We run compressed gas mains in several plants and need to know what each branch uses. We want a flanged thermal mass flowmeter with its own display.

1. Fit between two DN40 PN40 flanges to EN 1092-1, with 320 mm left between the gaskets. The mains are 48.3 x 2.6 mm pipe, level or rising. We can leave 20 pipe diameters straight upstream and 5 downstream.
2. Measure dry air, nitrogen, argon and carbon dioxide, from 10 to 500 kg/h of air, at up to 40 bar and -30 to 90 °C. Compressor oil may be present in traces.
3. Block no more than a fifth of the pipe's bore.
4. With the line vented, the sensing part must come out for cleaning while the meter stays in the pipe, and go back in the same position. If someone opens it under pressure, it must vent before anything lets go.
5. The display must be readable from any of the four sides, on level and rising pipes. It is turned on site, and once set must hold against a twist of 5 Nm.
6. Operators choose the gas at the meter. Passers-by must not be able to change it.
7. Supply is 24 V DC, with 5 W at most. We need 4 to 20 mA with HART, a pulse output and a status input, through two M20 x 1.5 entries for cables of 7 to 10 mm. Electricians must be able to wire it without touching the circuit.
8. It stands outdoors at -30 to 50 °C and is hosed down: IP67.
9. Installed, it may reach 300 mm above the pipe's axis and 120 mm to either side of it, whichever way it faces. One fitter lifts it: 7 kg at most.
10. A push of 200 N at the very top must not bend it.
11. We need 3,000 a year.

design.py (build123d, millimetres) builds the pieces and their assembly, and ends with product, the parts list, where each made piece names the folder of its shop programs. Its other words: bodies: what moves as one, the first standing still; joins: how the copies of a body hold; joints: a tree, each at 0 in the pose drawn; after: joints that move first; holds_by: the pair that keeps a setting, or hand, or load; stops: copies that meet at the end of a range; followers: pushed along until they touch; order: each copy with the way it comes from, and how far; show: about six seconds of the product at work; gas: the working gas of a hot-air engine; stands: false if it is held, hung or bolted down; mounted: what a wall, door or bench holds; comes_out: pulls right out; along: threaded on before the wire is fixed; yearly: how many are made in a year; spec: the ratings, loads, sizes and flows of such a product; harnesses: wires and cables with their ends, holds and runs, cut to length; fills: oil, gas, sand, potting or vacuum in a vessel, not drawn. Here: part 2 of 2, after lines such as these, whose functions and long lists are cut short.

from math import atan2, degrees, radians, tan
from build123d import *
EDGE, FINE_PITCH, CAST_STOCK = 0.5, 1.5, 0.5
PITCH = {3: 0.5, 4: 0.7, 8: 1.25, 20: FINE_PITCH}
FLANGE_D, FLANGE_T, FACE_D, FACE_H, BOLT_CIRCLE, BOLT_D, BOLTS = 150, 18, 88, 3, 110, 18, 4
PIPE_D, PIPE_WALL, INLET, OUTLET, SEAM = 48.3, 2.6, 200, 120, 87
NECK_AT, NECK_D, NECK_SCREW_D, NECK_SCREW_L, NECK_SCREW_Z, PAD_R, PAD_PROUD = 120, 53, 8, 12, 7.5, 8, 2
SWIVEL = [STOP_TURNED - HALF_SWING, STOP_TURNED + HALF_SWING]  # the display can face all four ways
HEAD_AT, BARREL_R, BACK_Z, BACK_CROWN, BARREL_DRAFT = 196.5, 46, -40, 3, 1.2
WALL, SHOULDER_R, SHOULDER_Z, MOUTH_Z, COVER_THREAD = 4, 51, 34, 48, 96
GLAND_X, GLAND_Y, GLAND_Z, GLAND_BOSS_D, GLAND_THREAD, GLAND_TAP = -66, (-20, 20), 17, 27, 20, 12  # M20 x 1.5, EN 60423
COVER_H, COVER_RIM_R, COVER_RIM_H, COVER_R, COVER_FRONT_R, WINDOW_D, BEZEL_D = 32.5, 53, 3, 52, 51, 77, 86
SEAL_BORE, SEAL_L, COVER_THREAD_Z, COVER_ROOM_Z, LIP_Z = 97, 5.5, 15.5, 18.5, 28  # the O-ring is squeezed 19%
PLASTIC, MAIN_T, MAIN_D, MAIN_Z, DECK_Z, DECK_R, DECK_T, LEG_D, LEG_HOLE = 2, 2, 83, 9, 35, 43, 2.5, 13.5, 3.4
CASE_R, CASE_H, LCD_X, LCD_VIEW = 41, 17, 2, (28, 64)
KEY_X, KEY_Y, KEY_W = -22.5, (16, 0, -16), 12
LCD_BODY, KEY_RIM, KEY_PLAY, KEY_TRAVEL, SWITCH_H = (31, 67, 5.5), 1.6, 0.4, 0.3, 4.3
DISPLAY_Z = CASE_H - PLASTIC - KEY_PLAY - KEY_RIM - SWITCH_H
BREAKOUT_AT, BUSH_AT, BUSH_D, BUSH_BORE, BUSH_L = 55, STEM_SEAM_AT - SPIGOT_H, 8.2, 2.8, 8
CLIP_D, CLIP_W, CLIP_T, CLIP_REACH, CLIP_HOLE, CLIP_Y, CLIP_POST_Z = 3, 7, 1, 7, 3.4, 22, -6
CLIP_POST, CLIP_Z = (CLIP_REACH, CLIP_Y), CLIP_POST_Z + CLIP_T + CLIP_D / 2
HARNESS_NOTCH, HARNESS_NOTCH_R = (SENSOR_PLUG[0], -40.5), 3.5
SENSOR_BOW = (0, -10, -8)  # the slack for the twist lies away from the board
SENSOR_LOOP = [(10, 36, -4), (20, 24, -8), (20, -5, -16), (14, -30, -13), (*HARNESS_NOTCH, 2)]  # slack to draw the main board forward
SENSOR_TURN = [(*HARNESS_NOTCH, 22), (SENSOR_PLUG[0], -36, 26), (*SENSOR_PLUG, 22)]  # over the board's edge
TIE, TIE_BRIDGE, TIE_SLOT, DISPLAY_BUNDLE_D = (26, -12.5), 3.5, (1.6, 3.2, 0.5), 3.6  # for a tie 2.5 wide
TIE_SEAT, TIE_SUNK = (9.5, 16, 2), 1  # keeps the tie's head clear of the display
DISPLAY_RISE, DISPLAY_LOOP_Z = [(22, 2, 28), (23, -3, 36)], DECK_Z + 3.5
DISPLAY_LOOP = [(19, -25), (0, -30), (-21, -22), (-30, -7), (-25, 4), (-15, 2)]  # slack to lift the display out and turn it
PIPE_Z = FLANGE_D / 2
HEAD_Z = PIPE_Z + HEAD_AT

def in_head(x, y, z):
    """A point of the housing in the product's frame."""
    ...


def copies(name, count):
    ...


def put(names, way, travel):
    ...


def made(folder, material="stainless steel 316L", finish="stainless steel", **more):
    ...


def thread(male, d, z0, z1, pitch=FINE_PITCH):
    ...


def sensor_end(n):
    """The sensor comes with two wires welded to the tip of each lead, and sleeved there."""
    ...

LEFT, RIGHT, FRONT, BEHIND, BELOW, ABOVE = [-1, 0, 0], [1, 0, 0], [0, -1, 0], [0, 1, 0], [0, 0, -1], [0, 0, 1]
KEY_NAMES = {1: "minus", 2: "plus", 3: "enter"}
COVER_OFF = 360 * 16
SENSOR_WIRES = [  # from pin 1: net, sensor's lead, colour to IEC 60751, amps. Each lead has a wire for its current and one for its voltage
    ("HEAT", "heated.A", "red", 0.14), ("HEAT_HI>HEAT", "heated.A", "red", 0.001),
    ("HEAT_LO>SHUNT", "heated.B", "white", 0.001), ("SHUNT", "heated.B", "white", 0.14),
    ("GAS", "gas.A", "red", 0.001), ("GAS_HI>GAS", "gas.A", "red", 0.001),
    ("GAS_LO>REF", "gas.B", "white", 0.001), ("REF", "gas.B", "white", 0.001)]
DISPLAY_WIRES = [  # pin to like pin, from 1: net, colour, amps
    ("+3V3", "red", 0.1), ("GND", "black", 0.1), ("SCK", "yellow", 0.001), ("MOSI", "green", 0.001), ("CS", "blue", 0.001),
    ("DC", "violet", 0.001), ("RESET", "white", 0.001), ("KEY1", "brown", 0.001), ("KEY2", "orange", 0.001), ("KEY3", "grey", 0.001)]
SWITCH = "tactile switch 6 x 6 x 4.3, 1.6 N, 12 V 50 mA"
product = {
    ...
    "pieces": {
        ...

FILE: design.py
        "Cover": made("cover", "aluminium A380", "#dedee2 paint", threads=thread(False, COVER_THREAD, SEAL_L, COVER_THREAD_Z)),
        "Window": made("window", "soda-lime glass", "clear"),
        "Window gasket": made("window_gasket", "foam", "black rubber"),  # closed-cell EPDM
        "Retaining ring": made("retaining_ring", "stainless spring steel 301", flexible=True),
        "Nameplate": made("nameplate", "PET", "#808082 plastic"),
        "Carrier": made("carrier", "PC", "black plastic"),
        "Terminal cover": made("terminal_cover", "stainless steel 304"),
        "Display case": made("display_case", "PC", "#3e474a plastic"),
        "Display foil": made("display_foil", "PET", "clear", flexible=True),
        "Display insulator": made("display_insulator", "PET", "black plastic", flexible=True),
        "Key": made("key", "PC", "#4c5659 plastic"),
        "Main board": made("main_board", "FR4", "green plastic"),
        "Display board": made("display_board", "FR4", "green plastic"),
        "Sensor": {"bought": "Pt100 thin-film sensor 4 x 1.5 x 1, with insulated leads and four twisted AWG30 PTFE wires 400 long",
                   "material": "alumina", "finish": "white ceramic", "grams": 0.04},
        "LCD": {"bought": "graphic LCD 128 x 64, SPI, green LED backlight, 3.3 V 0.1 W", "material": "glass", "finish": "#56a02c plastic", "grams": 22},
        "Switch": {"bought": SWITCH, "finish": "black plastic", "grams": 0.2},
        "Switch plunger": {"bought": SWITCH, "finish": "black plastic", "grams": 0.05},
        "Terminal": {"bought": "pluggable terminal block, 2 poles at 3.81, side entry, with coding keys, 160 V 8 A", "material": "PA6", "finish": "green plastic", "grams": 3},
        "Cable gland": {"bought": "cable gland M20 x 1.5 for cable 6 to 12, IP68, with seal and stopper", "material": "PA6", "finish": "#dadadc plastic",
                        "grams": 12, "threads": thread(True, GLAND_THREAD, 0, -9)},
        "Harness bush": {"bought": "ribbed grommet for a bore of 9 and a bundle of 3", "material": "silicone", "finish": "#b5482a rubber", "grams": 0.5},
        "Harness clip": {"bought": "P-clip for a bundle of 3, 7 wide, for M3, heat-stabilised", "material": "PA6", "finish": "black plastic", "grams": 0.3},
        "Neck screw": {"bought": "set screw with dog point ISO 4028 M8 x 12 A4, with locking patch", "material": "stainless steel 316", "finish": "stainless steel",
                       "threads": thread(True, NECK_SCREW_D, 0, -8, PITCH[NECK_SCREW_D])},
        "Process seal": {"bought": "ORING 16x2", "material": "rubber HNBR"},  # a low-temperature grade that bears compressor oil
        "Neck seal": {"bought": "ORING 36x2", "material": "rubber EPDM"},
        "Window seal": {"bought": "ORING 90x2", "material": "rubber EPDM"},
        "Cover seal": {"bought": "ORING 92x2", "material": "rubber EPDM"},  # stretched 2% into its groove; ring and thread take silicone grease
        **{name: {"bought": size, "material": "stainless steel 316", "finish": "stainless steel"} for name, size in {
            "Stop pin": "ISO2338 5x10", "Earth screw": "ISO7045 M4x8", "Earth washer": "ISO7089 M4",
            "Earth spring washer": "DIN137 M4", "Carrier spring washer": "DIN137 M3", "Clip spring washer": "DIN137 M3", "Clip screw": "ISO7045 M3x10",
            "Carrier screw": "ISO7045 M3x10", "Terminal cover screw": "TAPPING 2.9x9.5", "Display screw": "TAPPING 2.2x8"}.items()},
    },
    "bodies": {
        "spool": ["Measuring tube-1"],  # with the probe, though this comes out for cleaning once its nut is undone
        "head": ["Housing-1", "Nameplate-1", "Cover seal-1", "Main board-1", "Carrier-1", "Terminal cover-1", "Terminal cover screw-1",
                 "Display case-1", "Display foil-1", "Display board-1", "Display insulator-1", "LCD-1", *copies("Cable gland", 2), *copies("Earth washer", 2), *copies("Earth screw", 2),
                 *copies("Earth spring washer", 2), *copies("Carrier spring washer", 3), "Harness clip-1", "Clip spring washer-1", "Clip screw-1",
                 *copies("Terminal", 4), *copies("Carrier screw", 3), *copies("Switch", 3), *copies("Display screw", 4)],
        "neck screw": ["Neck screw-1"],
        "cover": ["Cover-1", "Window-1", "Window seal-1", *copies("Window gasket", 2), "Retaining ring-1"],
        **{name: [f"Key-{n}"] for n, name in KEY_NAMES.items()},
        **{f"{name} switch": [f"Switch plunger-{n}"] for n, name in KEY_NAMES.items()},
    },
    "joins": [
        # TIG welds, purged with argon. Each flange takes two: through the pipe's wall at the mouth, then a fillet at the back
        *[[f"Pipe end-{n}", other, "weld"] for n in (1, 2) for other in ("Measuring tube-1", f"Flange-{n}")],
        ["Branch boss-1", "Measuring tube-1", "weld"], ["Union body-1", "Branch boss-1", "weld"],
        # Laser welds, through the whole wall. A fixture squares the pins to the collar's slot
        *[[f"Pin sheath-{n}", other, "weld"] for n in (1, 2) for other in ("Sensor holder-1", f"Tip plug-{n}")],
        *[[other, "Stem-1", "weld"] for other in ("Sensor holder-1", "Neck adapter-1")],
        *[[f"Sensor-{n}", f"Spacer-{n}", "solder"] for n in (1, 2)],
        *[[f"Spacer-{n}", f"Pin sheath-{n}", "press"] for n in (1, 2)],
        ["Stop pin-1", "Neck adapter-1", "press"],
        ["Harness bush-1", "Neck adapter-1", "press"],  # pushed down the harness with a tube, onto the wet potting
        *[[name, "Main board-1", "solder"] for name in copies("Terminal", 4)],  # only the header; its plug pulls off
        *[[name, "Display board-1", "solder"] for name in ("LCD-1", *copies("Switch", 3))],
        ["Display case-1", "Carrier-1", "snap"],  # pulls off for wiring, and goes back at any quarter turn
        ["Retaining ring-1", "Cover-1", "snap"],  # closed with pliers and let into its groove
        ["Nameplate-1", "Housing-1", "glue"], ["Display foil-1", "Display case-1", "glue"],
        ["Display insulator-1", "Display board-1", "glue"],  # once the solder joints are trimmed; a bead of neutral silicone then covers the socket's
    ],
    "joints": [
        {"name": "swivel", "type": "hinge", "on": "spool", "moves": "head", "at": [0, 0, PIPE_Z + NECK_AT], "axis": ABOVE,
         "range": SWIVEL, "after": {"lock": 180}, "holds_by": ["Neck screw-1", "Neck adapter-1"]},
        {"name": "lock", "type": "screw", "on": "head", "moves": "neck screw", "at": [0, -NECK_D / 2, PIPE_Z + NECK_AT + NECK_SCREW_Z],
         "axis": FRONT, "pitch": PITCH[NECK_SCREW_D], "range": [0, 360 * 8], "comes_out": True},
        {"name": "cover", "type": "screw", "on": "head", "moves": "cover", "at": in_head(0, 0, SHOULDER_Z), "axis": FRONT,
         "pitch": FINE_PITCH, "range": [0, COVER_OFF], "comes_out": True},
        *[{"name": name, "type": "slide", "on": "head", "moves": name, "at": in_head(KEY_X, y, DECK_Z + CASE_H), "axis": BEHIND,
           "range": [-KEY_PLAY, KEY_TRAVEL], "after": {"cover": COVER_OFF}} for y, name in zip(KEY_Y, KEY_NAMES.values())],
        *[{"name": f"{name} switch", "type": "slide", "on": "head", "moves": f"{name} switch", "at": in_head(KEY_X, y, DECK_Z + DISPLAY_Z),
           "axis": BEHIND, "range": [0, KEY_TRAVEL]} for y, name in zip(KEY_Y, KEY_NAMES.values())],
    ],
    "followers": [{"joint": f"{name} switch", "between": [f"Switch plunger-{n}", f"Key-{n}"], "toward": -1} for n, name in KEY_NAMES.items()],
    "stops": [
        *[{"joint": "swivel", "at": end, "between": ["Neck screw-1", "Stop pin-1"]} for end in SWIVEL],
        {"joint": "lock", "at": 0, "between": ["Neck screw-1", "Neck adapter-1"]},
        {"joint": "cover", "at": 0, "between": ["Cover-1", "Housing-1"]},
        *[{"joint": name, "at": -KEY_PLAY, "between": [f"Key-{n}", "Display case-1"]} for n, name in KEY_NAMES.items()],
        *[{"joint": f"{name} switch", "at": KEY_TRAVEL, "between": [f"Switch plunger-{n}", f"Switch-{n}"]} for n, name in KEY_NAMES.items()],
    ],
    # Supply, outputs and earth are wired on site, to the terminals and earth screws: the meter leaves with its glands stopped
    "harnesses": [
        # The braid goes on before the stem; the contacts are crimped and housed once stem, nut, adapter and bush are threaded on
        {"name": "Sensor", "after": "@pin 2",
         "ends": {"heated": sensor_end(1), "gas": sensor_end(2),
                  "main": {"board": "Main board-1", "ref": "J5", "fitted_in_place": True, "after": "@electronics"}},
         "holds": {"breakout": {"at": [0, 0, PIPE_Z + BREAKOUT_AT], "along": ABOVE},
                   "bush": {"by": "Harness bush-1", "at": [0, 0, PIPE_Z + BUSH_AT + BUSH_L / 2], "along": ABOVE, "after": "Harness bush-1"},
                   "clip": {"by": "Harness clip-1", "at": in_head(0, CLIP_Y, CLIP_Z), "along": ABOVE, "after": "Clip screw-1"},
                   "notch": {"at": in_head(*HARNESS_NOTCH, MAIN_Z + 5), "along": FRONT}},
         "runs": [*[{"via": [end, 46, "breakout"], "cover": "twisted"} for end in ("heated", "gas")],
                  {"via": ["breakout", 48, "bush", 118, in_head(*SENSOR_BOW), "clip", 130, *[in_head(*at) for at in SENSOR_LOOP], "notch"], "cover": "braid"},
                  ["notch", 25, *[in_head(*at) for at in SENSOR_TURN], "main"]],
         "wires": [[net, f"main.{pin}", lead, f"AWG30 PTFE {colour}", amps] for pin, (net, lead, colour, amps) in enumerate(SENSOR_WIRES, 1)]},
        # Its free plug passes the deck's slot as the carrier goes on, with the tie already threaded. Both plugs latch
        {"name": "Display", "after": "Terminal-4",
         "ends": {"main": {"board": "Main board-1", "ref": "J6"}, "display": {"board": "Display board-1", "ref": "J1"}},
         "holds": {"tie": {"tie": "Carrier-1", "at": in_head(*TIE, DECK_Z - TIE_SUNK + DISPLAY_BUNDLE_D / 2), "along": BELOW, "after": "Carrier screw-3"}},
         "runs": [{"via": ["main", 32, *[in_head(*at) for at in DISPLAY_RISE], "tie",
                           120, *[in_head(*at, DISPLAY_LOOP_Z) for at in DISPLAY_LOOP], "display"], "cover": "grey braid"}],
         "wires": [[net, f"main.{pin}", f"display.{pin}", f"AWG28 PTFE {colour}", amps] for pin, (net, colour, amps) in enumerate(DISPLAY_WIRES, 1)]},
    ],
    "order": [
        {"put": ["Measuring tube-1"]}, put("Branch boss-1", ABOVE, 30), put("Union body-1", ABOVE, 20),
        put("Pipe end-1", LEFT, 20), put("Pipe end-2", RIGHT, 20), put("Flange-1", LEFT, 30), put("Flange-2", RIGHT, 30),
        *[{"group": f"pin {n}", "steps": [{"put": [f"Spacer-{n}"]}, put(f"Sensor-{n}", ABOVE, 10), put(f"Pin sheath-{n}", ABOVE, 15),
                                          put(f"Tip plug-{n}", BELOW, 10)]} for n in (1, 2)],
        {"group": "probe", "steps": [
            {"put": ["Sensor holder-1"]}, put("@pin 1", BELOW, 20), put("@pin 2", BELOW, 20), put("Stem-1", ABOVE, 20),
            put("Union nut-1", ABOVE, 60), put("Neck adapter-1", ABOVE, 20), put("Harness bush-1", ABOVE, 50),
            put("Stop pin-1", [-1, 1, 0], 15), put("Process seal-1", BELOW, 80)]},
        put("@probe", ABOVE, 90),
        put("Neck seal-1", ABOVE, 15), put("Housing-1", ABOVE, 40), put("Neck screw-1", FRONT, 20),
        *[put(name, FRONT, 90) for name in ("Harness clip-1", "Clip spring washer-1", "Clip screw-1")],  # with the housing midway between its stops
        *[put(f"Earth {part}-{n}", way, 90) for n, way in ((1, FRONT), (2, LEFT)) for part in ("washer", "spring washer", "screw")],
        {"group": "electronics", "steps": [{"put": ["Main board-1"]}, put(copies("Terminal", 4), FRONT, 20)]},
        put("@electronics", FRONT, 90), put("Carrier-1", FRONT, 90),
        put(copies("Carrier spring washer", 3), FRONT, 90), put(copies("Carrier screw", 3), FRONT, 90),
        put("Terminal cover-1", FRONT, 30), put("Terminal cover screw-1", FRONT, 30),
        {"group": "panel", "steps": [{"put": ["Display board-1"]}, put("LCD-1", FRONT, 15),
                                     *[put([f"Switch-{n}", f"Switch plunger-{n}"], FRONT, 15) for n in KEY_NAMES],
                                     put("Display insulator-1", BEHIND, 15)]},
        {"group": "display", "steps": [{"put": ["Display case-1"]}, put(copies("Key", 3), BEHIND, 25), put("@panel", BEHIND, 25),
                                       put(copies("Display screw", 4), BEHIND, 20), put("Display foil-1", FRONT, 10)]},
        put("@display", FRONT, 30), put(copies("Cable gland", 2), LEFT, 20), put("Cover seal-1", FRONT, 30),
        {"group": "front", "steps": [{"put": ["Cover-1"]}, *[put(name, BEHIND, 35) for name in (
            "Window gasket-1", "Window seal-1", "Window-1", "Window gasket-2", "Retaining ring-1")]]},
        put("@front", FRONT, 40), put("Nameplate-1", RIGHT, 20),
    ],
    "show": [
        {"light": True, "seconds": 0.5},
        {"move": {"lock": 180}, "seconds": 0.3}, {"move": {"swivel": 90}, "seconds": 0.8},
        {"move": {"swivel": 0}, "seconds": 0.8}, {"move": {"lock": 0}, "seconds": 0.3},
        {"move": {"cover": COVER_OFF}, "seconds": 1.3},
        *[{"move": {name: to}, "seconds": 0.2} for name in KEY_NAMES.values() for to in (KEY_TRAVEL, 0)],
        {"move": {"cover": 0}, "seconds": 1.3},
    ],
    # Poured through the neck adapter after the last weld
    "fills": [*[{"in": name, "of": "potting", "litres": 0.00012} for name in copies("Pin sheath", 2)], {"in": "Stem-1", "of": "potting", "litres": 0.008}],
    "stands": False,
    "mounted": copies("Flange", 2),
    "spec": {
        "size": [INLET + OUTLET, FLANGE_D, HEAD_Z + COVER_RIM_R], "grams": 5900,
        "bar": 40, "range_c": [-40, 100],  # of the gas; the flanges keep 40 bar at 100 C, and the surroundings stay under 60 C
        "volts": 24, "watts": 4, "ip": 67,
        "mates": [["Flange-1", "EN 1092-1 DN40 PN40, PCD 110", [-INLET, 0, PIPE_Z], LEFT],
                  ["Flange-2", "EN 1092-1 DN40 PN40, PCD 110", [OUTLET, 0, PIPE_Z], RIGHT],
                  *[["Housing-1", "M20x1.5", in_head(GLAND_X, y, GLAND_Z), LEFT] for y in GLAND_Y]],
        "wetted": ["Measuring tube-1", "Branch boss-1", "Union body-1", "Process seal-1", "Stem-1", "Sensor holder-1",
                   *copies("Flange", 2), *copies("Pipe end", 2), *copies("Pin sheath", 2), *copies("Tip plug", 2)],
        "meets": ["air", "N2", "CO2", "Ar"],
        "flows": [{"of": "air", "bar": 40, "in": [5 - INLET, 0, PIPE_Z], "out": [OUTLET - 5, 0, PIPE_Z]}],
        "hot": {"Sensor-1": 130},
        "loads": [{"in": "Measuring tube-1", "bar": 40}, {"joint": "swivel", "newton_metres": 10},
                  {"on": "Housing-1", "newtons": 250, "way": BEHIND, "at": in_head(0, BARREL_R, 0)}],
    },
}
